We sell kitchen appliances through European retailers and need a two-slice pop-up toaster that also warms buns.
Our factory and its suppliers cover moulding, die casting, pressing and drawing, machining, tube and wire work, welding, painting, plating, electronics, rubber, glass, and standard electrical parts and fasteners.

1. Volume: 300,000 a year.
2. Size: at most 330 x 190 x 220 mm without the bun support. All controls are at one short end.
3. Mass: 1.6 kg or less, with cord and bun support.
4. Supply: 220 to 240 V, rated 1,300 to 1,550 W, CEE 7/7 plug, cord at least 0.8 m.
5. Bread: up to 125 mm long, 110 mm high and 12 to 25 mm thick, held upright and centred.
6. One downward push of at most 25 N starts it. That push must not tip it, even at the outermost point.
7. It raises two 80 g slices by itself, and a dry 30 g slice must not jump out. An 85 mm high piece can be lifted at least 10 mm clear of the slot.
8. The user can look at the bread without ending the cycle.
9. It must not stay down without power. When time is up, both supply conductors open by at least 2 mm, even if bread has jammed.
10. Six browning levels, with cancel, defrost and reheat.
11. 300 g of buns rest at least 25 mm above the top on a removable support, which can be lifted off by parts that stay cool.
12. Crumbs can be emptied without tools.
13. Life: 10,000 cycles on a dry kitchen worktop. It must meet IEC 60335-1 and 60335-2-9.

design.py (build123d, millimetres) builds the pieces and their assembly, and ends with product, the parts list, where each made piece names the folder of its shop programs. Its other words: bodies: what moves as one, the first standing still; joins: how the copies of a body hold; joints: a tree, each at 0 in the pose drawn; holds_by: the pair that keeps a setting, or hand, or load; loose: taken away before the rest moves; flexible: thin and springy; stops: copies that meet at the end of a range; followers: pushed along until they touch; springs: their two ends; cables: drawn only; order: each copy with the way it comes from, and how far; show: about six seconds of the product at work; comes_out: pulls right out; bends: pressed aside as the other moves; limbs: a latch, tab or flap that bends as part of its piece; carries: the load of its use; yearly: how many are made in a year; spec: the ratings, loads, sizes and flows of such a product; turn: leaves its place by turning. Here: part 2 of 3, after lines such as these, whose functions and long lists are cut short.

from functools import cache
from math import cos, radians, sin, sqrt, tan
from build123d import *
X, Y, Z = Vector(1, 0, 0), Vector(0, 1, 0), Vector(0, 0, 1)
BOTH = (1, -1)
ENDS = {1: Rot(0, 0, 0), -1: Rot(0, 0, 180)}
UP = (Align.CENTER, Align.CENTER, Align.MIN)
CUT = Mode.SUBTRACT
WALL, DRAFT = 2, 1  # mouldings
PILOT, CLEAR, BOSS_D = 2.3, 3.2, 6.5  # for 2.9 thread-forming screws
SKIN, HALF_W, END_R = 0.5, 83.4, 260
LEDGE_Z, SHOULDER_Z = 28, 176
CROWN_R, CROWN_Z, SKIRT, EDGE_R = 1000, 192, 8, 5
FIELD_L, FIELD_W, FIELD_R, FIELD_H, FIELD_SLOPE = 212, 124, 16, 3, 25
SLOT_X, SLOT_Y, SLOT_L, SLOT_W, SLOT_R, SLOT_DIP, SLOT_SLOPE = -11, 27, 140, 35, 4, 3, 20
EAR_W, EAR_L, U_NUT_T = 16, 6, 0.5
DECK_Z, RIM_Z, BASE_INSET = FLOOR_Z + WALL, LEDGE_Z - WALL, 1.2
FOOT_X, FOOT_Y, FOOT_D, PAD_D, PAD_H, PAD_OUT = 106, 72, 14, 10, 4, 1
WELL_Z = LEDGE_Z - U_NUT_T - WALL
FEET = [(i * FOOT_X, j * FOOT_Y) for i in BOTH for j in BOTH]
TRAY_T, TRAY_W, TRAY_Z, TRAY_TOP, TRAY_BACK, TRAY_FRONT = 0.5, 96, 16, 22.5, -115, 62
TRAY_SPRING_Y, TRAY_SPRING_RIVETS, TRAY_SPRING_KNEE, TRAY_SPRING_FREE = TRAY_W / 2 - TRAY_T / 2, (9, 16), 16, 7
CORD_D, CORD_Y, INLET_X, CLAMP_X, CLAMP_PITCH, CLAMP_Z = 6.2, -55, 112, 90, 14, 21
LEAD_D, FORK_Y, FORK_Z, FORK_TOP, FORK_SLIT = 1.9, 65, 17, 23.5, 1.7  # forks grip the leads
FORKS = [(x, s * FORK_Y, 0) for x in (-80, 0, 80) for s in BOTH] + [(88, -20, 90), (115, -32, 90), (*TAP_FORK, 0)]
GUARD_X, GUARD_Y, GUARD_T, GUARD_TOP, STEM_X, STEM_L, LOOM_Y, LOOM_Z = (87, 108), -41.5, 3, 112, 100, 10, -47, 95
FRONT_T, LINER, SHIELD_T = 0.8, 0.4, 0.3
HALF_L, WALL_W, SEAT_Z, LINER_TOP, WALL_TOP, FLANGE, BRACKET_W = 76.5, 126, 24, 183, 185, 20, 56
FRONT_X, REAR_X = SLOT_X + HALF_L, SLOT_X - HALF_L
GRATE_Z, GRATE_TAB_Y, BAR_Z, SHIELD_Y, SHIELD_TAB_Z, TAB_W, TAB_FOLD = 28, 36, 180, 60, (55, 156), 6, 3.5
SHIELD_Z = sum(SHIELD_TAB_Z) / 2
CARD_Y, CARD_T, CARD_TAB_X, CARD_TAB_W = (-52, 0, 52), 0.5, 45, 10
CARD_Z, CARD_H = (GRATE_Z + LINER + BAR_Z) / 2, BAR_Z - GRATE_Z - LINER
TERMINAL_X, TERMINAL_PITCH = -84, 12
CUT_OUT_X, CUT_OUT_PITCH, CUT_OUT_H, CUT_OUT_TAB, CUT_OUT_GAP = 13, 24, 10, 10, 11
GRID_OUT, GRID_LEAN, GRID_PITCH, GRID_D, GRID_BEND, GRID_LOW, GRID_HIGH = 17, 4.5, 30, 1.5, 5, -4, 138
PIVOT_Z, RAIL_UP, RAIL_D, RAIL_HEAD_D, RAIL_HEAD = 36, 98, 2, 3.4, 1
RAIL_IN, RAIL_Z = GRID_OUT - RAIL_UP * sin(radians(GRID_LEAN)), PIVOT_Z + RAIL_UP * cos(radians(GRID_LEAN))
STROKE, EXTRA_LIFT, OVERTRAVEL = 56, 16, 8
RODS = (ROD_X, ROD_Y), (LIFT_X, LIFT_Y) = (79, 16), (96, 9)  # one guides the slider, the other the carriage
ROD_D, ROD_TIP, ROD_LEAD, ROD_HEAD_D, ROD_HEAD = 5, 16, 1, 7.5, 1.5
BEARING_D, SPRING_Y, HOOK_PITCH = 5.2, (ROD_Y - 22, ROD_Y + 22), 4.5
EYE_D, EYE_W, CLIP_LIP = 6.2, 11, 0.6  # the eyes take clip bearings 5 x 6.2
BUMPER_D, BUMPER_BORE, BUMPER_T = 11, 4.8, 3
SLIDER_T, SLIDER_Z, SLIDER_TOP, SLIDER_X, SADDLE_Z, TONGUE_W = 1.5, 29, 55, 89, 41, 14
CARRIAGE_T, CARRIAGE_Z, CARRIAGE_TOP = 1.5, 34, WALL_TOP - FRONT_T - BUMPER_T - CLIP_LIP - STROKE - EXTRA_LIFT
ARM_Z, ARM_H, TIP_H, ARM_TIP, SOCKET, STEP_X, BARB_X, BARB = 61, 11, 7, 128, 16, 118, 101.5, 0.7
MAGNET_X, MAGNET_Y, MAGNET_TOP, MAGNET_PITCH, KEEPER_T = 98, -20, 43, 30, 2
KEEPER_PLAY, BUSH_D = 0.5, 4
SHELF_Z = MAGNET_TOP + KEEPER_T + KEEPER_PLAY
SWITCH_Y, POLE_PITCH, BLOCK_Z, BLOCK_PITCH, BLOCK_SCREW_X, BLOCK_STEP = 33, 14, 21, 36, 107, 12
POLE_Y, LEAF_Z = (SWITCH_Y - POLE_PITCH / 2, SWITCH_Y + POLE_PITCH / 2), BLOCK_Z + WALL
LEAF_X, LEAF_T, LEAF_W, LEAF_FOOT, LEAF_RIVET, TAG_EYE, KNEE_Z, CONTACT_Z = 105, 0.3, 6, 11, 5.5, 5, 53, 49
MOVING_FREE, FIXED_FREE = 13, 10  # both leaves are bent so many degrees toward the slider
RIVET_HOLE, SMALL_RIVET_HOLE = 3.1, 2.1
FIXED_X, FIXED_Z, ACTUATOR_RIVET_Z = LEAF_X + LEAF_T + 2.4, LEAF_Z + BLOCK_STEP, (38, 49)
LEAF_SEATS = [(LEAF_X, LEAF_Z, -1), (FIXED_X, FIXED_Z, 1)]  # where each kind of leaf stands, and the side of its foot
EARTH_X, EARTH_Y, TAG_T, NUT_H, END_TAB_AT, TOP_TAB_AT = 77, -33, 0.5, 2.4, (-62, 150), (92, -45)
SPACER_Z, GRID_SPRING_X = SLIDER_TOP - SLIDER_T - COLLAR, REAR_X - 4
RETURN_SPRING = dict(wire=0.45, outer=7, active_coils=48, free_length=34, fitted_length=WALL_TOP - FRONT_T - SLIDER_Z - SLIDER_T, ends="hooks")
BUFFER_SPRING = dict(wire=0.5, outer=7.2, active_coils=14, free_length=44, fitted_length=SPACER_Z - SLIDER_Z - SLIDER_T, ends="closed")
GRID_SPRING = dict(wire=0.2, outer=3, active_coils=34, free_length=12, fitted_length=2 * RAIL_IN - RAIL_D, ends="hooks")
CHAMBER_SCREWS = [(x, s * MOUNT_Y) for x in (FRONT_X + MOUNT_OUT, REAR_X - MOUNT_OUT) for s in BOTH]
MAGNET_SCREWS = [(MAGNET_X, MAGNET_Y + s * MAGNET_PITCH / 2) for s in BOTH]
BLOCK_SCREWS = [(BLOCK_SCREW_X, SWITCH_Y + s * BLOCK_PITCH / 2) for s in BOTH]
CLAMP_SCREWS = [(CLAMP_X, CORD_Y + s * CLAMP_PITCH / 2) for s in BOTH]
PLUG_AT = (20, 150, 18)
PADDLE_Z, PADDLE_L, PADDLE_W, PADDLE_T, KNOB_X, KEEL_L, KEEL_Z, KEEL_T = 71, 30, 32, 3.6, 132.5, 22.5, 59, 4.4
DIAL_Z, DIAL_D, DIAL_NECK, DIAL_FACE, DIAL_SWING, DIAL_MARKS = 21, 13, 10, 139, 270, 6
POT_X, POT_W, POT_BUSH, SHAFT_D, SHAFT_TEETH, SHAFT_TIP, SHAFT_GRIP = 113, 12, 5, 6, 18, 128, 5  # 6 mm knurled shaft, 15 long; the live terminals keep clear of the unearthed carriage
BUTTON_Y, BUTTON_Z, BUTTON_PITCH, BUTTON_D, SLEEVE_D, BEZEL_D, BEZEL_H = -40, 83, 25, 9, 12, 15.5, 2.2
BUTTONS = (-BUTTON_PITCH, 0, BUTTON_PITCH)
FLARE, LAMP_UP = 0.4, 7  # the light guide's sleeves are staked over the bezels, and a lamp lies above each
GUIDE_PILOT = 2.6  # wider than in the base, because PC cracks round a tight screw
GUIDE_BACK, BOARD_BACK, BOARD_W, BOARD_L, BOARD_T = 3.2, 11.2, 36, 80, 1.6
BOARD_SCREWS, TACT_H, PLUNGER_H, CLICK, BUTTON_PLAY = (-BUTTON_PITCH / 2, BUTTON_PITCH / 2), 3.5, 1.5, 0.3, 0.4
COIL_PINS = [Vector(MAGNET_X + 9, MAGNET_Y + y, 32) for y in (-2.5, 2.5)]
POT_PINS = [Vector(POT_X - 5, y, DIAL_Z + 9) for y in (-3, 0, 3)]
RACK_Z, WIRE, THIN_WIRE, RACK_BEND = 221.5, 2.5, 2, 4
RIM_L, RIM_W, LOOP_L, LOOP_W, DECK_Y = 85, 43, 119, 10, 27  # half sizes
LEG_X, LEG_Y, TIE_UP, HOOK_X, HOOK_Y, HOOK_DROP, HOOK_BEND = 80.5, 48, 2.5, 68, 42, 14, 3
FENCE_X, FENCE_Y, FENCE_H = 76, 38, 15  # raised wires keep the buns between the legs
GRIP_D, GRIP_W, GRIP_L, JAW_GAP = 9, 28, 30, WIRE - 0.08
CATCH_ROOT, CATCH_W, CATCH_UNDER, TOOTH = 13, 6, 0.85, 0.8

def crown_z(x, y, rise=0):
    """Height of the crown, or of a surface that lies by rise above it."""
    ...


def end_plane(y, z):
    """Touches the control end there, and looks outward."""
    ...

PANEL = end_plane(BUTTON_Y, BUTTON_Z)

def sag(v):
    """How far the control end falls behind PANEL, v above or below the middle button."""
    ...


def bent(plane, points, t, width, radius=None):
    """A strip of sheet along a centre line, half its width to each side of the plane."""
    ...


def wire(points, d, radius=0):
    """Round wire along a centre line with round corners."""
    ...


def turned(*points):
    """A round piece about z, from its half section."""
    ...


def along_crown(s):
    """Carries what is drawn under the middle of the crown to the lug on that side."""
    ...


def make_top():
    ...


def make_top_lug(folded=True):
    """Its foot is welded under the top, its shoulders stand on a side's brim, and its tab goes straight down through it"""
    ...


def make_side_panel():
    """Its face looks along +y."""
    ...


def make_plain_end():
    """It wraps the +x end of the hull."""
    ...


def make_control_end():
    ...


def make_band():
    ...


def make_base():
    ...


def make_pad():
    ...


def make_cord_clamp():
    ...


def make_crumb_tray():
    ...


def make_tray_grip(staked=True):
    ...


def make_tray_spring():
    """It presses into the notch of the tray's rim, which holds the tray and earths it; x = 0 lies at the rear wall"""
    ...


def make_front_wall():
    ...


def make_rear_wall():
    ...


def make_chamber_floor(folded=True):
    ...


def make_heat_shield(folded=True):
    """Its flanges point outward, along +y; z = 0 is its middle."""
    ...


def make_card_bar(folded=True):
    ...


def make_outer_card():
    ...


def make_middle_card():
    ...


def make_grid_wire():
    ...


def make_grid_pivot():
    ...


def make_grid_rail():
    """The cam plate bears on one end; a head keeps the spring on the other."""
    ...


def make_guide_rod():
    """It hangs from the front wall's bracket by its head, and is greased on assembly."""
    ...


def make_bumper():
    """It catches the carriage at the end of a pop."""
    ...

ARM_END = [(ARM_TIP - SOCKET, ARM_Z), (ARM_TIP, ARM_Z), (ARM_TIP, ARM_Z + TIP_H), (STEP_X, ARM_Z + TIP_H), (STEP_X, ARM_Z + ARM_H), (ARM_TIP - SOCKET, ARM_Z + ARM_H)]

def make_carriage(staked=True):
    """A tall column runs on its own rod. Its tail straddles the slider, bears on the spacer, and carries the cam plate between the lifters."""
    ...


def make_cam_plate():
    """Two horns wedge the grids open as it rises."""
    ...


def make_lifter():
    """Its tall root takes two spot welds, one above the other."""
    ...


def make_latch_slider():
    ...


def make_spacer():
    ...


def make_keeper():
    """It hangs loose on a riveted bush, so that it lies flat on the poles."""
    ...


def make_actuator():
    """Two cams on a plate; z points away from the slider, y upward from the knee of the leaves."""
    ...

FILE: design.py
def make_switch_block():
    """The fixed leaves stand on a hollow step, which keeps them short and stiff."""
    back, front, width = LEAF_X - LEAF_FOOT - 1, FIXED_X + LEAF_FOOT + 1, POLE_PITCH + LEAF_W + 5
    with BuildPart() as block:
        with BuildSketch():
            with Locations(((back + front) / 2, 0)):
                RectangleRounded(front - back, width, 1)
            with Locations((BLOCK_SCREW_X, 0)):
                SlotCenterToCenter(BLOCK_PITCH, 8, rotation=90)
        extrude(amount=WALL)
        for z, inset, mode in ((WALL, 0, Mode.ADD), (0, 1.6, CUT)):
            with BuildSketch(Plane.XY.offset(z)), Locations((front - inset, 0)):
                RectangleRounded(LEAF_FOOT + 1.5 - 2 * inset, width - 2 * inset, 1, align=(Align.MAX, Align.CENTER))
            extrude(amount=BLOCK_STEP, taper=DRAFT, mode=mode)
        for x, z, side in LEAF_SEATS:
            with BuildSketch(Plane.XY.offset(z - BLOCK_Z)):  # ribs keep the leaves apart and square
                with Locations(*[(x + side * LEAF_RIVET, s * POLE_PITCH / 2 + k * (LEAF_W / 2 + 0.7)) for s in BOTH for k in BOTH]):
                    Rectangle(LEAF_FOOT - 1, 1.2)
            extrude(amount=2.5, taper=DRAFT)
            with Locations(*[(x + side * LEAF_RIVET, s * POLE_PITCH / 2, z - BLOCK_Z) for s in BOTH]):
                Hole(SMALL_RIVET_HOLE / 2, WALL)
        with Locations(*[(x, y - SWITCH_Y) for x, y in BLOCK_SCREWS]):
            Hole(CLEAR / 2, WALL)
    return block.part


def leaf(seat, *upright):
    """A contact leaf. Its foot ends in an upright tag, where the lead is hooked through an eye and soldered: no current passes the rivet."""
    _, z, side = seat
    tag = side * LEAF_FOOT
    with BuildPart() as strip:
        add(bent(Plane.XZ, [(tag, TAG_EYE + 3), (tag, LEAF_T / 2), (0, LEAF_T / 2), *upright], LEAF_T, LEAF_W, 3 * LEAF_T))
        with Locations(Pos(side * LEAF_RIVET, 0), *[Pos(x, 0, h) * Rot(0, 90, 0) for x, h in ((0, CONTACT_Z - z), (tag, TAG_EYE))]):
            Hole(SMALL_RIVET_HOLE / 2, 1)
    return strip.part


def make_moving_leaf():
    """It springs back toward its foot when the cam lets go."""
    knee = KNEE_Z - LEAF_Z + 0.5
    return leaf(LEAF_SEATS[0], (0, knee), (2.5, knee + 0.7))


def make_fixed_leaf():
    return leaf(LEAF_SEATS[1], (0, CONTACT_Z - FIXED_Z + 2.5))


def coil(spring):
    r, length = spring["outer"] / 2, spring["fitted_length"]
    return turned((r - spring["wire"], 0), (r, 0), (r, length), (r - spring["wire"], length))


def make_return_spring():
    return coil(RETURN_SPRING)


def make_buffer_spring():
    return coil(BUFFER_SPRING)


def make_grid_spring():
    return coil(GRID_SPRING)


# ---------------------------------------------------------------- controls
def lens(length, width, thick, taper):
    """A pad with round ends that thins toward its rim over the last taper millimetres."""
    with BuildPart() as pad:
        with BuildSketch():
            SlotOverall(max(length, width), min(length, width), rotation=90 * (width > length))
        extrude(amount=thick / 2, both=True)
        for face in pad.faces().filter_by(Plane.XY):
            chamfer(face.edges(), taper, thick / 2 - 0.7, reference=face)
        fillet([e for f in pad.faces().filter_by(Plane.XY) for e in f.edges()], 3 * taper)
    return pad.part


def make_lever_knob():
    """A lens-shaped paddle on a keel, whose stem reaches through the slot; z = 0 is the paddle's rim."""
    stem, depth, hump = ARM_TIP - SOCKET - KNOB_X, PADDLE_Z - KEEL_Z, ARM_Z + ARM_H + WALL - PADDLE_Z
    with BuildPart() as knob:
        with BuildSketch(Plane.XZ) as side:
            Polygon((stem, 0), (stem + 0.2, -depth), (KEEL_L - 0.2, -depth), (KEEL_L, 0), align=None)
            fillet(side.vertices().group_by(Axis.Y)[0].sort_by(Axis.X)[-1], depth - 2)
        extrude(amount=KEEL_T, both=True)
        with BuildSketch(Plane.YZ.offset(stem)):
            Polygon((-KEEL_T / 2, 0), (0.2 - KEEL_T / 2, -depth), (KEEL_T / 2 - 0.2, -depth), (KEEL_T / 2, 0), align=None)
        extrude(amount=KEEL_L - stem, mode=Mode.INTERSECT)
        with Locations((PADDLE_L / 2, 0)):
            add(lens(PADDLE_L, PADDLE_W, PADDLE_T, 6))
        with BuildSketch(), Locations((stem, 0)):  # socket for the arm
            Rectangle(STEP_X + WALL - KNOB_X - stem, KEEL_T, align=(Align.MIN, Align.CENTER))
        extrude(amount=hump, taper=DRAFT)
        with BuildSketch(Plane.XZ), Locations((-KNOB_X, -PADDLE_Z)):
            Polygon(*ARM_END, align=None)
        extrude(amount=CARRIAGE_T / 2 + 0.05, both=True, mode=CUT)
        with BuildSketch(Plane.XY.offset(ARM_Z - PADDLE_Z)):  # a finger snaps over the arm's barb
            with Locations((stem + 1, 0)):
                Rectangle(ARM_TIP - SOCKET - BARB_X + 3.5, KEEL_T - 0.4, align=(Align.MAX, Align.CENTER))
            with Locations((BARB_X - KNOB_X - 0.15, 0)):
                Rectangle(3.5, CARRIAGE_T + 0.3, align=(Align.MIN, Align.CENTER), mode=CUT)
        extrude(amount=-1.6)
    return knob.part


def shaft_section(under=0):
    """The 6 mm, 18-tooth knurled shaft of a potentiometer."""
    with BuildSketch() as section:
        Polygon(*[X.rotate(Axis.Z, 180 * k / SHAFT_TEETH) * ((SHAFT_D - under) / 2 - 0.3 * (k % 2)) for k in range(2 * SHAFT_TEETH)], align=None)
    return section.sketch


def make_dial():
    """z = 0 is the widest ring, 1.5 behind the face."""
    r, neck, back = DIAL_D / 2, DIAL_NECK / 2, SHAFT_TIP - SHAFT_GRIP - DIAL_FACE + 1.5
    with BuildPart() as dial:
        add(turned((0, back), (neck - 0.15, back), (neck, -4.2), (r, 0), (r - 0.05, 1.5), (0, 1.5)))
        fillet(dial.faces().sort_by(Axis.Z)[-1].edges(), 1)
        with BuildSketch(Plane.XY.offset(back)):
            add(shaft_section(0.06))
        extrude(amount=SHAFT_GRIP, mode=CUT)
        with Locations((0, 0, back + SHAFT_GRIP)):
            Cone(2.5, 2.3, -back - SHAFT_GRIP - 1, align=UP, mode=CUT)
        with Locations((0, r / 2, 1.5)):  # pointer
            Box(1, r / 2, 0.8, mode=CUT)
    return dial.part


def bezel_z(v):
    """Where a bezel seats on the bowed control end."""
    return -sag(max(abs(v) - BEZEL_D / 2, 0))


def make_light_guide(staked=True):
    """Clear carrier of buttons and board, with z = 0 at the face of the control end"""
    with BuildPart() as guide:
        with BuildSketch(Plane.XY.offset(-GUIDE_BACK)):
            SlotCenterToCenter(2 * BUTTON_PITCH, BEZEL_D + 2, rotation=90)
        extrude(amount=WALL)
        for v in BUTTONS:
            with Locations((0, v, -GUIDE_BACK)):
                Cone(SLEEVE_D / 2 + 1.05, SLEEVE_D / 2 + 1, GUIDE_BACK - SKIN - sag(abs(v) + SLEEVE_D / 2) - 0.1, align=UP)
                rim = GUIDE_BACK + bezel_z(v) + BEZEL_H
                Cone(SLEEVE_D / 2 + 0.06, SLEEVE_D / 2, rim + (0 if staked else 0.1), align=UP)
                if staked:
                    with Locations((0, 0, rim - FLARE)):
                        Cone(SLEEVE_D / 2, SLEEVE_D / 2 + FLARE, FLARE, align=UP)
                Cone(BUTTON_D / 2 + 0.22, BUTTON_D / 2 + 0.15, rim + 0.1, align=UP, mode=CUT)
        with Locations(*[(0, v + LAMP_UP, 1.5 - BOARD_BACK) for v in BUTTONS]):  # pipes lead each lamp's light past its button's flange
            Cone(1, 1.1, BOARD_BACK - GUIDE_BACK - 1.5, align=UP)
        with Locations(*[(0, v, -BOARD_BACK) for v in BOARD_SCREWS]):
            Cone(BOSS_D / 2 - 0.2, BOSS_D / 2, BOARD_BACK - GUIDE_BACK, align=UP)
            Cone(GUIDE_PILOT / 2, GUIDE_PILOT / 2 - 0.08, BOARD_BACK - GUIDE_BACK + 0.5, align=UP, mode=CUT)
    return guide.part


def make_bezel():
    with BuildPart() as bezel:
        r = SLEEVE_D / 2
        add(turned((r + 0.1, 0), (BEZEL_D / 2, 0), (BEZEL_D / 2, BEZEL_H), (r + FLARE, BEZEL_H), (r, BEZEL_H - FLARE)))
        fillet(bezel.faces().sort_by(Axis.Z)[-1].outer_wire().edges(), 1.2)
    return bezel.part


def make_button():
    """z = 0 is the face of its flange that bears on the light guide."""
    r, top, back = BUTTON_D / 2, GUIDE_BACK + BEZEL_H + 0.8, GUIDE_BACK - BOARD_BACK + TACT_H + PLUNGER_H + BUTTON_PLAY
    with BuildPart() as button:
        add(turned((0, back), (1.1, back), (1.25, top - 1.4), (r - 1.4, top - 1.4), (r - 1.25, -1), (r + 1, -1), (r + 1, 0), (r, 0), (r - 0.07, top), (0, top)))
        fillet(button.faces().sort_by(Axis.Z)[-1].edges(), 0.8)
    return button.part


def make_timer_board():
    with BuildPart() as board:
        with BuildSketch():
            Rectangle(BOARD_W, BOARD_L)
            with Locations(*[(0, v) for v in BOARD_SCREWS]):
                Circle(CLEAR / 2, mode=CUT)
        extrude(amount=BOARD_T)
    return board.part


# ---------------------------------------------------------------- bun rack; z = 0 is the middle of its rim
def ring_path(x, y):
    """A rectangle of wire, butt welded in the middle of a long side."""
    return [(0.05, -y, 0), (x, -y, 0), (x, y, 0), (-x, y, 0), (-x, -y, 0), (-0.05, -y, 0)]

def foot_z(s):
    """Where the legs at that end stand on the crown."""
    return crown_z(abs(SLOT_X + s * LEG_X) - 1, LEG_Y - 0.7, FIELD_H)


def leg_path(s):
    return [(0, -LEG_Y, foot_z(s) - RACK_Z), (0, -LEG_Y, -WIRE), (0, LEG_Y, -WIRE), (0, LEG_Y, foot_z(s) - RACK_Z)]


DECK_PATH = [(-RIM_L - 1.5, 0, 0), (RIM_L + 1.5, 0, 0)]
FENCE_PATH = [(0, -RIM_W - 1.5, 0), (0, -FENCE_Y, 0), (0, -FENCE_Y, FENCE_H), (0, FENCE_Y, FENCE_H), (0, FENCE_Y, 0), (0, RIM_W + 1.5, 0)]
TIE_PATH = [(0, -LEG_Y - 1.5, 0), (0, LEG_Y + 1.5, 0)]
HOOK_PATH = [(LEG_X - HOOK_X, 0, 0), (0, 0, 0), (0, 0, -HOOK_DROP)]


def make_rack_rim():
    return wire(ring_path(RIM_L, RIM_W), WIRE, RACK_BEND)


def make_rack_loop():
    return wire(ring_path(LOOP_L, LOOP_W), WIRE, RACK_BEND)


def make_rack_deck_wire():
    return wire(DECK_PATH, THIN_WIRE)


def make_rack_fence():
    """Its feet lie across the rim's long sides."""
    return wire(FENCE_PATH, THIN_WIRE, HOOK_BEND)


def make_rack_long_leg():
    return wire(leg_path(-1), WIRE, RACK_BEND)


def make_rack_short_leg():
    return wire(leg_path(1), WIRE, RACK_BEND)


def make_rack_tie():
    return wire(TIE_PATH, THIN_WIRE)


def make_rack_hook():
    return wire(HOOK_PATH, THIN_WIRE, HOOK_BEND)


def make_rack_grip():
    """A barrel whose jaws grip the loop, and a tapering tab; the loop's end lies on the y axis."""
    r = GRIP_D / 2
    with BuildPart() as grip:
        with BuildSketch(Plane.XZ):
            Circle(r)
            Polygon((0, r), (-6.4, r - 0.6), (-6.5, 0), (-6.4, 0.6 - r), (0, -r), align=None)
        extrude(amount=GRIP_W / 2, both=True)
        with BuildSketch(Plane.YZ):
            SlotOverall(GRIP_W, GRIP_D + 0.2)
        extrude(amount=GRIP_D, both=True, mode=Mode.INTERSECT)
        with Locations((GRIP_L / 2 - 3, 0)):
            add(lens(GRIP_L + 6, GRIP_W - 4, 4.5, 8))
        with Locations((WIRE / 2, 0)):
            Box(GRIP_D, GRIP_W, JAW_GAP, align=(Align.MAX, Align.CENTER, Align.CENTER), mode=CUT)
        with Locations((CATCH_ROOT, 0, JAW_GAP / 2)):  # a window and two slits free a catch that closes behind the wire
            Box(GRIP_L, CATCH_W + 2, GRIP_D, align=(Align.MAX, Align.CENTER, Align.MAX), mode=CUT)
            with GridLocations(0, CATCH_W + 1, 1, 2):
                Box(GRIP_L, 1, GRIP_D, align=(Align.MAX, Align.CENTER, Align.CENTER), mode=CUT)
        with BuildSketch(Plane.XZ):
            Polygon((-WIRE / 2, JAW_GAP / 2), (-6, JAW_GAP / 2), (-2.2, -TOOTH), (-WIRE / 2, -TOOTH), align=None)
            Polygon((WIRE / 2, JAW_GAP / 2), (WIRE / 2, CATCH_UNDER), (CATCH_ROOT, CATCH_UNDER), (CATCH_ROOT, JAW_GAP / 2), align=None)
        extrude(amount=CATCH_W / 2, both=True)
    return grip.part


# ---------------------------------------------------------------- bought parts
def make_screw():
    return turned((0, -9.5), (0.3, -9.5), (1.45, -7.2), (1.45, 0), (2.75, 0), (2.75, 1.4), (1.8, 2.4), (0, 2.4))


def make_foot_screw():
    return turned((0, -8), (1.15, -8), (1.5, -7.65), (1.5, 0), (2.8, 0), (2.8, 1.1), (1.6, 2.4), (0, 2.4))


def make_earth_screw():
    return make_foot_screw()

def make_u_nut():
    """A spring clip with a tapped barrel. The sheet lies on z = 0, and enters from +y."""
    with BuildPart() as clip:
        with Locations((0, 4.5, SKIN / 2)):
            Box(9, EAR_L + 5.2, SKIN + 2 * U_NUT_T, align=(Align.CENTER, Align.MAX, Align.CENTER))
            Box(9, EAR_L + 4.7, SKIN, align=(Align.CENTER, Align.MAX, Align.CENTER), mode=CUT)
        with Locations((0, 0, SKIN)):
            Cylinder(2.3, 3, align=UP)
            Hole(1.5, 3)
        Cylinder(2, 2 * U_NUT_T, mode=CUT)
    return clip.part


def make_clip_bearing():
    """A slit nylon bush with a flange and a lip, which snaps into an eye of the carriage; z = 0 is the sheet's outer face."""
    bore, r, far = ROD_D / 2 + 0.05, EYE_D / 2, -CARRIAGE_T
    with BuildPart() as bearing:
        add(turned((bore, far - CLIP_LIP), (r, far - CLIP_LIP), (r + 0.3, far), (r, far), (r, 0), (4, 0), (4, CLIP_LIP), (bore, CLIP_LIP)))
        with Locations((0, r)):
            Box(2, EYE_D, 6, mode=CUT)
    return bearing.part


def nut(d, flats, height):
    with BuildPart() as piece:
        with BuildSketch():
            RegularPolygon(flats / 2, 6, major_radius=False)
            Circle(d / 2, mode=CUT)
        extrude(amount=height)
    return piece.part


def make_earth_nut():
    return nut(3, 5.5, NUT_H)


def make_pot_nut():
    return nut(7, 10, 2)


def make_earth_tag():
    with BuildPart() as tag:
        with BuildSketch():
            Circle(3.5)
            Rectangle(3.5, 10, align=(Align.CENTER, Align.MIN))
            Circle(CLEAR / 2, mode=CUT)
        extrude(amount=TAG_T)
    return tag.part


def make_earth_tab():
    """A 6.3 x 0.8 blade on a foot for spot welding."""
    return bent(Plane.XZ, [(-4, 0.4), (4, 0.4), (4, 9)], 0.8, 6.3)


def make_cut_out():
    """A 16 mm disc cut-out on a flange, with two upright blades."""
    with BuildPart() as cut_out:
        with BuildSketch():
            SlotOverall(CUT_OUT_PITCH + 7, 8, rotation=90)
            with GridLocations(0, CUT_OUT_PITCH, 1, 2):
                Circle(RIVET_HOLE / 2, mode=CUT)
        extrude(amount=LEAF_T)
        Cylinder(8, CUT_OUT_H, align=UP)
        with Locations((0, 0, CUT_OUT_H)), GridLocations(0, CUT_OUT_GAP, 1, 2):
            Box(6.3, 0.8, CUT_OUT_TAB, align=UP)
    return cut_out.part


def rivet(d, grip):
    r, head = 0.875 * d, 0.6 * d
    with BuildPart() as piece:
        with BuildSketch(Plane.XZ):
            with BuildLine():
                TangentArc((0, head), (r, 0), tangent=(1, 0))
                Polyline((r, 0), (d / 2, 0), (d / 2, -grip), (r, -grip))
                TangentArc((0, -grip - head), (r, -grip), tangent=(1, 0))
                Line((0, head), (0, -grip - head))
            make_face()
        revolve()
    return piece.part


def make_leaf_rivet():
    return rivet(2, WALL + LEAF_T)


def make_actuator_rivet():
    return rivet(3, WALL + SLIDER_T)


def make_wall_rivet():
    return rivet(3, LINER + LEAF_T)


def make_keeper_rivet():
    return rivet(3, SLIDER_T + KEEPER_PLAY + KEEPER_T)


def make_keeper_bush():
    bore, length = RIVET_HOLE / 2, KEEPER_T + KEEPER_PLAY
    return turned((bore, 0), (BUSH_D / 2, 0), (BUSH_D / 2, length), (bore, length))


def make_contact():
    return rivet(2, LEAF_T)


def make_electromagnet():
    """A coil on a U core, on a foot with two screw holes."""
    height = MAGNET_TOP - SEAT_Z
    with BuildPart() as magnet:
        with BuildSketch():
            SlotOverall(MAGNET_PITCH + 7, 9, rotation=90)
            with GridLocations(0, MAGNET_PITCH, 1, 2):
                Circle(CLEAR / 2, mode=CUT)
        extrude(amount=WALL)
        with GridLocations(0, 14.5, 1, 2):
            Box(8, 2.5, height, align=UP)
        with Locations((0, 0, WALL)):
            Box(13, 12, height - 2 * WALL - 1, align=UP)
        with Locations(*[(pin.X - MAGNET_X - 1.5, pin.Y - MAGNET_Y, pin.Z - SEAT_Z) for pin in COIL_PINS]):
            Box(3, 1, 1)
    return magnet.part


def make_potentiometer():
    with BuildPart() as pot:
        Box(POT_W, POT_W, 7, align=(Align.CENTER, Align.CENTER, Align.MAX))
        Cylinder(3.5, POT_BUSH, align=UP)
        with Locations(*[(pin.Y, pin.Z - DIAL_Z - 2.5, pin.X - POT_X) for pin in POT_PINS]):
            Box(1.5, 5, 0.5)
    return pot.part


def make_pot_shaft():
    with BuildPart() as shaft:
        Cylinder(SHAFT_D / 2, 3, align=UP)
        extrude(shaft_section(), SHAFT_TIP - POT_X - POT_BUSH)
    return shaft.part


def make_tact_switch():
    with BuildPart() as body:
        Box(6, 6, TACT_H, align=UP)
        with Locations((0, 0, TACT_H)):
            Hole(1.8, 1 + CLICK)
    return body.part


def make_tact_plunger():
    return turned((0, TACT_H - 1), (1.75, TACT_H - 1), (1.75, TACT_H + PLUNGER_H), (0, TACT_H + PLUNGER_H))


def make_plug():
    """CEE 7/7: pins 4.8 x 19 at 19 centres."""
    with BuildPart() as plug:
        add(turned((0, -38), (5, -38), (7, -24), (18, -14), (18, 0), (0, 0)))
        with GridLocations(19, 0, 2, 1):
            Cylinder(2.4, 19, align=UP)
    return plug.part


def grid_place(slot, side):
    """The pivot of the grid on that side of that slot, leaning in."""
    return Pos(SLOT_X, slot * SLOT_Y + side * GRID_OUT, PIVOT_Z) * Rot(side * GRID_LEAN, 0, 0)


GRIDS = [(slot, side) for slot in BOTH for side in BOTH]
ON_PANEL, ALONG_X = PANEL.location, Plane.YZ.location
ON_REAR_FOOT = Pos(REAR_X - CUT_OUT_X, 0, SEAT_Z + LINER)  # under the chamber's floor, out of the radiation
UNDER_TOP = Vector(*TOP_TAB_AT, crown_z(*TOP_TAB_AT, FIELD_H - SKIN))
EARTH_TABS = [end_plane(*END_TAB_AT).location * Pos(0, 0, -SKIN) * Rot(180, 0, 0), Plane(UNDER_TOP, z_dir=Z * (CROWN_Z - CROWN_R) - UNDER_TOP).location]
RACK = Pos(SLOT_X, 0, RACK_Z)
TIE_Z = {s: foot_z(s) + TIE_UP - RACK_Z for s in BOTH}

if __name__ == "__main__":
    side_panel, pad, shield, bar, outer_card = make_side_panel(), make_pad(), make_heat_shield(), make_card_bar(), make_outer_card()
    grid_wire, grid_pivot, grid_rail, grid_spring = make_grid_wire(), make_grid_pivot(), make_grid_rail(), make_grid_spring()
    return_spring, lifter, rod, clip_bearing = make_return_spring(), make_lifter(), make_guide_rod(), make_clip_bearing()
    moving_leaf, fixed_leaf, contact, leaf_rivet, actuator_rivet = make_moving_leaf(), make_fixed_leaf(), make_contact(), make_leaf_rivet(), make_actuator_rivet()
    bezel, button, tact_switch, tact_plunger, screw = make_bezel(), make_button(), make_tact_switch(), make_tact_plunger(), make_screw()
    foot_screw, u_nut, lug, wall_rivet, earth_tab, earth_nut = make_foot_screw(), make_u_nut(), make_top_lug(), make_wall_rivet(), make_earth_tab(), make_earth_nut()
    deck_wire, fence, tie, hook, grip = make_rack_deck_wire(), make_rack_fence(), make_rack_tie(), make_rack_hook(), make_rack_grip()
    assembly = Compound(children=[
        Location() * make_base(),  # Base-1
        Location() * make_band(),  # Band-1
        *[ENDS[s] * side_panel for s in BOTH],  # Side panel
        ENDS[-1] * make_plain_end(),  # Plain end-1
        Location() * make_control_end(),  # Control end-1
        Location() * make_top(),  # Top-1
        *[ENDS[k] * along_crown(s) * lug for k in BOTH for s in BOTH],  # Top lug
        *[ENDS[k] * Pos(s * FOOT_X, FOOT_Y, LEDGE_Z) * u_nut for k in BOTH for s in BOTH],  # U nut
        *[Pos(x, y) * pad for x, y in FEET],  # Pad
        *[Pos(x, y, WELL_Z) * Rot(180, 0, 0) * foot_screw for x, y in FEET],  # Foot screw
        *[Pos(x, y, SEAT_Z + (FRONT_T if x > 0 else LINER)) * screw for x, y in CHAMBER_SCREWS],  # Screw
        *[Pos(x, y, SEAT_Z + WALL) * screw for x, y in MAGNET_SCREWS],  # Screw
        *[Pos(x, y, LEAF_Z) * screw for x, y in BLOCK_SCREWS],  # Screw
        *[Pos(x, y, CLAMP_Z + WALL) * screw for x, y in CLAMP_SCREWS],  # Screw
        *[ON_PANEL * Pos(0, v, -BOARD_BACK - BOARD_T) * Rot(180, 0, 0) * screw for v in BOARD_SCREWS],  # Screw
        Pos(CLAMP_X, CORD_Y, CLAMP_Z) * make_cord_clamp(),  # Cord clamp-1
        Pos(*PLUG_AT) * ENDS[-1] * ALONG_X * make_plug(),  # Plug-1
        Location() * make_crumb_tray(),  # Crumb tray-1
        Location() * make_tray_grip(),  # Tray grip-1
        Pos(FRONT_X, 0) * make_front_wall(),  # Front wall-1
        Pos(REAR_X, 0) * ENDS[-1] * make_rear_wall(),  # Rear wall-1
        Pos(REAR_X, TRAY_SPRING_Y) * make_tray_spring(),  # Tray spring-1
        ON_REAR_FOOT * make_cut_out(),  # Cut out-1
        *[Pos(REAR_X - x, TRAY_SPRING_Y, SEAT_Z + LINER) * wall_rivet for x in TRAY_SPRING_RIVETS],  # Wall rivet
        *[ON_REAR_FOOT * Pos(0, s * CUT_OUT_PITCH / 2, LEAF_T) * wall_rivet for s in BOTH],  # Wall rivet
        Pos(SLOT_X, 0, GRATE_Z) * make_chamber_floor(),  # Chamber floor-1
        *[Pos(SLOT_X, s * SHIELD_Y, SHIELD_Z) * Rot(90 - 90 * s, 0, 0) * shield for s in BOTH],  # Heat shield
        *[Pos(SLOT_X, y, BAR_Z) * bar for y in CARD_Y],  # Card bar
        Pos(SLOT_X, CARD_Y[0], CARD_Z) * Rot(180, 0, 0) * outer_card,  # Outer card-1
        Pos(SLOT_X, CARD_Y[2], CARD_Z) * outer_card,  # Outer card-2
        Pos(SLOT_X, CARD_Y[1], CARD_Z) * make_middle_card(),  # Middle card-1
        *[grid_place(slot, side) * ENDS[side] * Pos(0, -(RAIL_D + GRID_D) / 2) * grid_wire for slot, side in GRIDS],  # Grid wire
        *[grid_place(*grid) * grid_pivot for grid in GRIDS],  # Grid pivot
        *[grid_place(*grid) * Pos(0, 0, RAIL_UP) * grid_rail for grid in GRIDS],  # Grid rail
        *[Pos(GRID_SPRING_X, s * SLOT_Y - RAIL_IN + RAIL_D / 2, RAIL_Z) * Rot(-90, 0, 0) * grid_spring for s in BOTH],  # Grid spring
        *[Pos(x, y, WALL_TOP) * rod for x, y in RODS],  # Guide rod
        Pos(LIFT_X, LIFT_Y, WALL_TOP - FRONT_T - BUMPER_T) * make_bumper(),  # Bumper-1
        Location() * make_carriage(),  # Carriage-1
        *[Pos(LIFT_X, LIFT_Y, z) * Rot(turn, 0, 0) * clip_bearing for z, turn in ((CARRIAGE_TOP, 0), (CARRIAGE_Z, 180))],  # Clip bearing
        Location() * make_cam_plate(),  # Cam plate-1
        *[Pos(0, s * SLOT_Y) * lifter for s in BOTH],  # Lifter
        Pos(KNOB_X, 0, PADDLE_Z) * make_lever_knob(),  # Lever knob-1
        Location() * make_latch_slider(),  # Latch slider-1
        Pos(ROD_X, ROD_Y, SPACER_Z) * make_spacer(),  # Spacer-1
        Pos(ROD_X, ROD_Y, SLIDER_Z + SLIDER_T) * make_buffer_spring(),  # Buffer spring-1
        *[Pos(ROD_X, y, SLIDER_Z + SLIDER_T) * return_spring for y in SPRING_Y],  # Return spring
        Pos(MAGNET_X, MAGNET_Y, MAGNET_TOP) * make_keeper(),  # Keeper-1
        Pos(MAGNET_X, MAGNET_Y, MAGNET_TOP) * make_keeper_bush(),  # Keeper bush-1
        Pos(MAGNET_X, MAGNET_Y, SHELF_Z + SLIDER_T) * make_keeper_rivet(),  # Keeper rivet-1
        Pos(MAGNET_X, MAGNET_Y, SEAT_Z) * make_electromagnet(),  # Electromagnet-1
        Pos(SLIDER_X, SWITCH_Y, KNEE_Z) * ALONG_X * make_actuator(),  # Actuator-1
        *[Pos(SLIDER_X + WALL, SWITCH_Y, z) * ALONG_X * actuator_rivet for z in ACTUATOR_RIVET_Z],  # Actuator rivet
        Pos(0, SWITCH_Y, BLOCK_Z) * make_switch_block(),  # Switch block-1
        *[Pos(LEAF_X, y, LEAF_Z) * moving_leaf for y in POLE_Y],  # Moving leaf
        *[Pos(FIXED_X, y, FIXED_Z) * fixed_leaf for y in POLE_Y],  # Fixed leaf
        *[Pos(x + LEAF_T / 2, y, CONTACT_Z) * ALONG_X * contact for x in (LEAF_X, FIXED_X) for y in POLE_Y],  # Contact
        *[Pos(x + side * LEAF_RIVET, y, z + LEAF_T) * leaf_rivet for x, z, side in LEAF_SEATS for y in POLE_Y],  # Leaf rivet
        Pos(EARTH_X, EARTH_Y, SEAT_Z) * Rot(180, 0, 0) * make_earth_screw(),  # Earth screw-1

        Pos(EARTH_X, EARTH_Y, SEAT_Z + FRONT_T + NUT_H) * Rot(0, 0, -90) * make_earth_tag(),  # Earth tag-1
        *[Pos(EARTH_X, EARTH_Y, SEAT_Z + FRONT_T + k * (NUT_H + TAG_T)) * earth_nut for k in (0, 1)],  # Earth nut
        *[place * earth_tab for place in EARTH_TABS],  # Earth tab
        Pos(POT_X, 0, DIAL_Z) * ALONG_X * make_potentiometer(),  # Potentiometer-1
        Pos(POT_X + POT_BUSH, 0, DIAL_Z) * ALONG_X * make_pot_shaft(),  # Pot shaft-1
        Pos(POT_X + WALL, 0, DIAL_Z) * ALONG_X * make_pot_nut(),  # Pot nut-1
        Pos(DIAL_FACE - 1.5, 0, DIAL_Z) * ALONG_X * make_dial(),  # Dial-1
        ON_PANEL * make_light_guide(),  # Light guide-1
        *[ON_PANEL * Pos(0, v, bezel_z(v)) * bezel for v in BUTTONS],  # Bezel
        *[ON_PANEL * Pos(0, v, -GUIDE_BACK) * button for v in BUTTONS],  # Button
        ON_PANEL * Pos(0, 0, -BOARD_BACK - BOARD_T) * make_timer_board(),  # Timer board-1
        *[ON_PANEL * Pos(0, v, -BOARD_BACK) * tact_switch for v in BUTTONS],  # Tact switch
        *[ON_PANEL * Pos(0, v, -BOARD_BACK) * tact_plunger for v in BUTTONS],  # Tact plunger
        RACK * make_rack_rim(),  # Rack rim-1
        RACK * Pos(0, 0, WIRE) * make_rack_loop(),  # Rack loop-1
        *[RACK * Pos(0, s * DECK_Y, (WIRE + THIN_WIRE) / 2) * deck_wire for s in BOTH],  # Rack deck wire
        *[RACK * Pos(s * FENCE_X, 0, (WIRE + THIN_WIRE) / 2) * fence for s in BOTH],  # Rack fence
        RACK * Pos(-LEG_X, 0) * make_rack_long_leg(),  # Rack long leg-1
        RACK * Pos(LEG_X, 0) * make_rack_short_leg(),  # Rack short leg-1
        *[RACK * ENDS[s] * Pos(LEG_X - (WIRE + THIN_WIRE) / 2, 0, TIE_Z[s]) * tie for s in BOTH],  # Rack tie
        *[RACK * ENDS[s] * Pos(HOOK_X + HOOK_BEND, 0, TIE_Z[s] + 2 * THIN_WIRE) * tie for s in BOTH],  # Rack tie
        *[RACK * ENDS[s] * Pos(HOOK_X, k * HOOK_Y, TIE_Z[s] + THIN_WIRE) * hook for s in BOTH for k in BOTH],  # Rack hook
        *[RACK * ENDS[s] * Pos(LOOP_L, 0, WIRE) * grip for s in BOTH],  # Rack grip
    ])


def copies(name, *numbers):
    return [f"{name}-{n}" for n in numbers]


def made(material, finish, *names, **more):
    return {name: {"folder": name.lower().replace(" ", "_"), "material": material, "finish": finish, **more} for name in names}


def put(*names, way=(0, 0, 1), travel=30):
    return {"put": list(names), "from": list(way), "travel": travel}


def lead(finish, *points, d=LEAD_D):
    """A wire that runs smoothly through the points."""
    points = [Vector(p) for p in points]
    legs = [(b - a).normalized() for a, b in zip(points, points[1:])]
    return {"d": d, "finish": finish, "through": [["frame", p, (a + b).normalized()] for p, a, b in zip(points, legs[:1] + legs, legs + legs[-1:])]}


def on_panel(u, v, depth):
    return PANEL.from_local_coords((u, v, -depth))

def loom(k):
    """The k-th lead to the shell rises behind the guard, passes the slit in its stem, and hangs in a loop in the corner: slack for closing the shell."""
    x, y, z = STEM_X - 4 - k % 4 * LEAD_D, LOOM_Y + (k // 4 - 0.5) * LEAD_D, LOOM_Z + (k + 0.5) * LEAD_D
    return (x, y - 1, 46), (x, y, 56), (x, y, z - 8), (STEM_X, LOOM_Y, z), (STEM_X + 4, LOOM_Y - 9, z - 8), (x + 8, -64, 62), (x + 10, -70, 38)


def to_header(pad):
    return on_panel(-BOARD_W / 2 - 10, pad[1], BOARD_BACK - 3), on_panel(-BOARD_W / 2, pad[1], BOARD_BACK - 3), on_panel(*pad, BOARD_BACK)


def in_forks(side, k):
    """The k-th lead along that side of the deck, from the rear to the front."""
    z = FORK_Z + (k + 0.5) * LEAD_D
    return [(-112 - 2 * k, side * 55, 30), (-110, side * 58, z + 1), (-96, side * (FORK_Y - 2), z), *[(x, y, z) for x, y, _ in FORKS if y == side * FORK_Y]]


def terminal(card, level, side):
    return SLOT_X + TERMINAL_X, CARD_Y[card] + side, CARD_Z + level * TERMINAL_PITCH


def on_earth_tab(n):
    return (EARTH_TABS[n] * Pos(4, 0, 9)).position


def on_cut_out(side):
    return (ON_REAR_FOOT * Pos(0, side * CUT_OUT_GAP / 2, CUT_OUT_H + CUT_OUT_TAB)).position


def on_tag(seat, pole):
    x, z, side = LEAF_SEATS[seat]
    return x + side * LEAF_FOOT, POLE_Y[pole], z + TAG_EYE + 1


OUT = PANEL.z_dir
CORD_END, EARTH_TAG = Vector(CLAMP_X - 10, CORD_Y, DECK_Z + CORD_D / 2), Vector(EARTH_X + 8.5, EARTH_Y, SEAT_Z + FRONT_T + NUT_H + TAG_T)
FOUR, THREE, TWO = (1, 2, 3, 4), (1, 2, 3), (1, 2)
WALLS = ["Front wall-1", "Rear wall-1"]
LEGS = ["Rack short leg-1", "Rack long leg-1"]
RACK_WIRES = ["Rack rim-1", "Rack loop-1", *copies("Rack deck wire", *TWO), *copies("Rack fence", *TWO), *LEGS, *copies("Rack tie", *FOUR), *copies("Rack hook", *FOUR)]
GRID_PARTS = {n: [f"Grid wire-{n}", f"Grid pivot-{n}", f"Grid rail-{n}"] for n in FOUR}

product = {
    "name": "Two-slice toaster with bun rack",
    "yearly": 300000,
    "pieces": {
        **made("stainless steel 304", "#232323 paint", "Side panel"),
        **made("stainless steel 304", "#7d726c stainless steel", "Plain end", "Control end"),  # the tint is a clear lacquer
        **made("stainless steel 304", "chrome", "Top"),  # mirror polished, not plated
        **made("stainless steel 304", "stainless steel", "Top lug", set=True),
        **made("ABS", "chrome", "Band", "Dial", "Bezel"),
        **made("ABS", "black plastic", "Lever knob", "Button"),  # not plated, so that a fault inside can't make them live
        **made("ABS", "chrome", "Tray grip", set=True),
        **made("PP V0", "black plastic", "Base"),
        **made("PC V0", "clear", "Light guide", set=True),
        **made("PBT-GF30 V0", "#e4dcc4 plastic", "Actuator", "Switch block"),
        **made("PA6-GF30", "black plastic", "Spacer", "Cord clamp"),
        **made("PA6", "black plastic", "Rack grip"),
        **made("rubber EPDM", "grey rubber", "Pad"),
        **made("silicone", "white silicone", "Bumper"),
        **made("aluminium 5052-H32", "aluminium", "Crumb tray"),
        **made("galvanised steel DX51D", "zinc steel", "Front wall", "Rear wall", "Cam plate", "Lifter", "Latch slider", "Keeper"),
        **made("galvanised steel DX51D", "zinc steel", "Heat shield", "Carriage", set=True),
        **made("stainless steel 430", "stainless steel", "Chamber floor", "Card bar", set=True),  # they hold the heater cards, and get too hot for zinc
        **made("phosphor bronze", "phosphor bronze", "Moving leaf", "Fixed leaf", "Tray spring", flexible=True),
        **made("stainless steel 304", "stainless steel", "Grid wire", "Grid pivot", "Grid rail", "Guide rod", "Grid spring"),
        **made("spring steel", "steel", "Return spring", "Buffer spring"),
        **made("mild steel S235", "chrome", "Rack rim", "Rack loop", "Rack deck wire", "Rack fence", "Rack long leg", "Rack short leg", "Rack tie", "Rack hook"),
        **made("FR4", "green", "Timer board"),
        # The two outer cards are alike; only the tap of the one at the neutral end is wired
        "Outer card": {"bought": "mica heater card 407 W, one of three in series on 230 V, with a 12 V tap", "material": "mica", "finish": "#b89f78 paint", "grams": 27},
        "Middle card": {"bought": "mica heater card 608 W, one of three in series on 230 V", "material": "mica", "finish": "#b89f78 paint", "grams": 30},
        "Electromagnet": {"bought": "holding electromagnet 12 V 240 ohm 25 N, its coil insulated from the core for 250 V", "material": "steel", "finish": "steel", "grams": 20},
        "Cut out": {"bought": "KSD301 one-shot thermal fuse on a steel flange, 140 C 250 V 10 A", "material": "steel", "finish": "steel", "grams": 5},
        "Potentiometer": {"bought": "potentiometer 12 mm 100k, insulated for 250 V, M7 bush, 6 mm knurled plastic shaft", "finish": "steel", "grams": 4,
                          "threads": [{"male": True, "d": 7, "pitch": 0.75, "from": [0, 0, 0], "to": [0, 0, POT_BUSH]}]},
        "Pot shaft": {"bought": "potentiometer 12 mm 100k, insulated for 250 V, M7 bush, 6 mm knurled plastic shaft", "finish": "black plastic", "grams": 1},
        "Pot nut": {"bought": "panel nut M7x0.75", "material": "steel", "finish": "zinc steel", "grams": 1,
                    "threads": [{"male": False, "d": 7, "pitch": 0.75, "from": [0, 0, 0], "to": [0, 0, 2]}]},
        "Tact switch": {"bought": "tact switch 6 x 6 x 5", "finish": "black plastic", "grams": 0.3},
        "Tact plunger": {"bought": "tact switch 6 x 6 x 5", "finish": "black plastic", "grams": 0.05},
        "Plug": {"bought": "CEE 7/7 plug moulded on a cord 3 x 0.75 mm2, 0.9 m of sheathed length", "finish": "black plastic", "grams": 90},
        "Earth tag": {"bought": "toothed ring terminal M3", "material": "brass", "finish": "brass", "grams": 0.3},
        "Earth tab": {"bought": "weld tab 6.3 x 0.8", "material": "stainless steel 304", "finish": "stainless steel", "grams": 0.6},
        "U nut": {"bought": "U-nut M3 with a tapped barrel, for 0.5 sheet", "material": "spring steel", "finish": "zinc steel", "grams": 1,
                  "threads": [{"male": False, "d": 3, "pitch": 0.5, "from": [0, 0, SKIN], "to": [0, 0, SKIN + 3]}]},
        "Clip bearing": {"bought": "slit clip bearing 5 x 6.2 for 1.5 sheet, PA6 filled with PTFE, dry running", "material": "PA6", "finish": "black plastic", "grams": 0.1, "flexible": True},
        "Keeper bush": {"bought": "spacer sleeve 4 x 3.1 x 2.5", "material": "brass", "finish": "brass", "grams": 0.1},
        "Keeper rivet": {"bought": "RIVET 3x4", "material": "brass", "finish": "brass"},
        "Contact": {"bought": "RIVET 2x0.3", "material": "silver", "finish": "silver"},
        "Leaf rivet": {"bought": "RIVET 2x2.3", "material": "brass", "finish": "brass"},
        "Actuator rivet": {"bought": "RIVET 3x3.5"},
        "Wall rivet": {"bought": "RIVET 3x0.7"},
        "Screw": {"bought": "TAPPING 2.9x9.5"},
        "Foot screw": {"bought": "ISO7045 M3x8"},
        "Earth screw": {"bought": "ISO7045 M3x8"},
        "Earth nut": {"bought": "ISO4032 M3"},
    },
    "bodies": {
        "frame": ["Base-1"],
        "slider": ["Latch slider-1", "Keeper bush-1", "Keeper rivet-1", "Actuator-1", *copies("Actuator rivet", *TWO)],
        "keeper": ["Keeper-1"],
        "spacer": ["Spacer-1"],
        "carriage": ["Carriage-1", "Cam plate-1", *copies("Lifter", *TWO), *copies("Clip bearing", *TWO), "Lever knob-1"],
        **{f"grid {n}": GRID_PARTS[n] for n in FOUR},
        **{f"button {n}": [f"Button-{n}"] for n in THREE},
        **{f"plunger {n}": [f"Tact plunger-{n}"] for n in THREE},
        "dial": ["Dial-1", "Pot shaft-1"],
        "tray": ["Crumb tray-1", "Tray grip-1"],
        "rack": RACK_WIRES + copies("Rack grip", *TWO),
    },
    "joins": [
        # Tabs that are folded over behind their slots, not upset
        *[[f"Top lug-{n}", f"Side panel-{(n + 1) // 2}", "stake"] for n in FOUR],
        *[[liner, wall, "stake"] for liner in ["Chamber floor-1", *copies("Heat shield", *TWO), *copies("Card bar", *THREE)] for wall in WALLS],
        # Peened tenons, heat-staked pegs and rims
        ["Carriage-1", "Cam plate-1", "stake"], ["Tray grip-1", "Crumb tray-1", "stake"],
        *[["Light guide-1", f"Bezel-{n}", "stake"] for n in THREE],
        # Laser stitch welds along the laps, from inside: the four walls are one stiff ring, which one tab earths
        *[[f"Side panel-{n}", end, "weld"] for n in TWO for end in ("Control end-1", "Plain end-1")],
        # Spot welds
        *[[f"Top lug-{n}", "Top-1", "weld"] for n in FOUR],
        *[[f"Lifter-{n}", "Cam plate-1", "weld"] for n in TWO], ["Earth tab-1", "Control end-1", "weld"], ["Earth tab-2", "Top-1", "weld"],
        # Cross-wire resistance welds
        *[[parts[0], rail, "weld"] for parts in GRID_PARTS.values() for rail in parts[1:]],
        *[["Rack rim-1", other, "weld"] for other in RACK_WIRES[1:8]],
        *[[f"Rack tie-{n}", LEGS[n - 1], "weld"] for n in TWO],
        *[[f"Rack hook-{n}", f"Rack tie-{(n + 1) // 2 + k}", "weld"] for n in FOUR for k in (0, 2)],
        # Pushed on, and soldered
        *[[f"Rack grip-{n}", "Rack loop-1", "snap"] for n in TWO],
        *[[f"Pad-{n}", "Base-1", "press"] for n in FOUR], *[[f"U nut-{n}", f"Side panel-{(n + 1) // 2}", "clamp"] for n in FOUR],
        *[[f"Guide rod-{n}", "Base-1", "press"] for n in TWO], ["Bumper-1", "Guide rod-2", "press"], *[[f"Clip bearing-{n}", "Carriage-1", "snap"] for n in TWO],
        *[[f"Tact switch-{n}", "Timer board-1", "solder"] for n in THREE],
        ["Lever knob-1", "Carriage-1", "snap"], ["Dial-1", "Pot shaft-1", "press"],
    ],
    "joints": [
        # The magnet holds only while the board feeds its coil
        {"name": "latch", "type": "slide", "on": "frame", "moves": "slider", "at": [ROD_X, ROD_Y, SLIDER_Z], "axis": Z, "range": [0, STROKE], "holds_by": ["Keeper-1", "Electromagnet-1"]},
        # The keeper also tilts within this play, and turns until it meets the slider's web
        {"name": "keeper", "type": "slide", "on": "slider", "moves": "keeper", "at": [MAGNET_X, MAGNET_Y, MAGNET_TOP], "axis": Z, "range": [0, KEEPER_PLAY]},
        {"name": "buffer", "type": "slide", "on": "slider", "moves": "spacer", "at": [ROD_X, ROD_Y, SLIDER_TOP], "axis": Z, "range": [-OVERTRAVEL, 0]},
        # Lifted by hand, it falls back by its weight. Latch and lever together never rise more than this range
        {"name": "lever", "type": "slide", "on": "spacer", "moves": "carriage", "at": [LIFT_X, LIFT_Y, CARRIAGE_Z], "axis": Z, "range": [0, STROKE + EXTRA_LIFT], "holds_by": "hand"},
        *[{"name": f"grid {n}", "type": "hinge", "on": "frame", "moves": f"grid {n}", "at": grid_place(*grid).position, "axis": -grid[1] * X, "range": [0, GRID_LEAN + 0.25]}
          for n, grid in zip(FOUR, GRIDS)],
        *[{"name": f"button {n}", "type": "slide", "on": "frame", "moves": f"button {n}", "at": on_panel(0, v, 0), "axis": -OUT, "range": [0, BUTTON_PLAY + CLICK]} for n, v in zip(THREE, BUTTONS)],
        *[{"name": f"plunger {n}", "type": "slide", "on": "frame", "moves": f"plunger {n}", "at": on_panel(0, v, 0), "axis": -OUT, "range": [0, CLICK]} for n, v in zip(THREE, BUTTONS)],
        {"name": "dial", "type": "hinge", "on": "frame", "moves": "dial", "at": [POT_X, 0, DIAL_Z], "axis": X, "range": [-DIAL_SWING / 2, DIAL_SWING / 2]},
        {"name": "tray", "type": "slide", "on": "frame", "moves": "tray", "at": [0, 0, TRAY_Z], "axis": -X, "range": [0, 190], "comes_out": True, "holds_by": ["Tray spring-1", "Crumb tray-1"]},
        {"name": "rack", "type": "slide", "on": "frame", "moves": "rack", "at": [SLOT_X, 0, RACK_Z], "axis": Z, "range": [0, 30], "loose": True},
    ],
    # The fixed leaves flex too: they follow 2.4 mm before the contacts part
    "limbs": [{"name": f"pole {n}", "of": f"Moving leaf-{n}", "box": [[-0.5, -LEAF_W, 1.5], [5, LEAF_W, 36]], "at": [LEAF_X, y, LEAF_Z + 1.5], "axis": -Y, "range": [0, MOVING_FREE], "with": [f"Contact-{n}"]}
              for n, y in zip(TWO, POLE_Y)],
    "stops": [
        {"joint": "latch", "at": 0, "between": ["Keeper-1", "Electromagnet-1"]},
        {"joint": "latch", "at": STROKE, "between": ["Latch slider-1", "Front wall-1"]},
        {"joint": "keeper", "at": 0, "between": ["Keeper-1", "Keeper rivet-1"]},
        {"joint": "keeper", "at": KEEPER_PLAY, "between": ["Keeper-1", "Latch slider-1"]},
        {"joint": "buffer", "at": 0, "between": ["Spacer-1", "Latch slider-1"]},
        {"joint": "buffer", "at": -OVERTRAVEL, "between": ["Carriage-1", "Latch slider-1"]},
        {"joint": "lever", "at": 0, "between": ["Carriage-1", "Spacer-1"]},
        {"joint": "lever", "at": STROKE + EXTRA_LIFT, "between": ["Clip bearing-1", "Bumper-1"]},
        *[{"joint": f"grid {n}", "at": 0, "between": [GRID_PARTS[n][2], "Front wall-1"]} for n in FOUR],
        *[{"joint": f"button {n}", "at": 0, "between": [f"Button-{n}", "Light guide-1"]} for n in THREE],
        *[{"joint": f"button {n}", "at": BUTTON_PLAY + CLICK, "between": [f"Button-{n}", f"Tact plunger-{n}"]} for n in THREE],
        *[{"joint": f"plunger {n}", "at": CLICK, "between": [f"Tact plunger-{n}", f"Tact switch-{n}"]} for n in THREE],
        {"joint": "tray", "at": 0, "between": ["Crumb tray-1", "Base-1"]},
    ],
    "followers": [
        *[{"joint": f"grid {n}", "between": [GRID_PARTS[n][2], "Cam plate-1"], "toward": -1} for n in FOUR],
        *[{"joint": f"pole {n}", "between": [f"pole {n}", "Actuator-1"], "toward": 1} for n in TWO],
        *[{"joint": f"plunger {n}", "between": [f"Tact plunger-{n}", f"Button-{n}"], "toward": -1} for n in THREE],
    ],
    "bends": [["Tray spring-1", "Crumb tray-1"]],
    "springs": [
        *[{"copy": f"Return spring-{n}", "from": ["slider", [ROD_X, y, SLIDER_Z + SLIDER_T]], "to": ["frame", [ROD_X, y, WALL_TOP - FRONT_T]]} for n, y in zip(TWO, SPRING_Y)],
        {"copy": "Buffer spring-1", "from": ["slider", [ROD_X, ROD_Y, SLIDER_Z + SLIDER_T]], "to": ["spacer", [ROD_X, ROD_Y, SPACER_Z]]},
        *[{"copy": f"Grid spring-{n}", "from": [f"grid {2 * n}", [GRID_SPRING_X, s * SLOT_Y - RAIL_IN + RAIL_D / 2, RAIL_Z]],
           "to": [f"grid {2 * n - 1}", [GRID_SPRING_X, s * SLOT_Y + RAIL_IN - RAIL_D / 2, RAIL_Z]]} for n, s in zip(TWO, BOTH)],
    ],
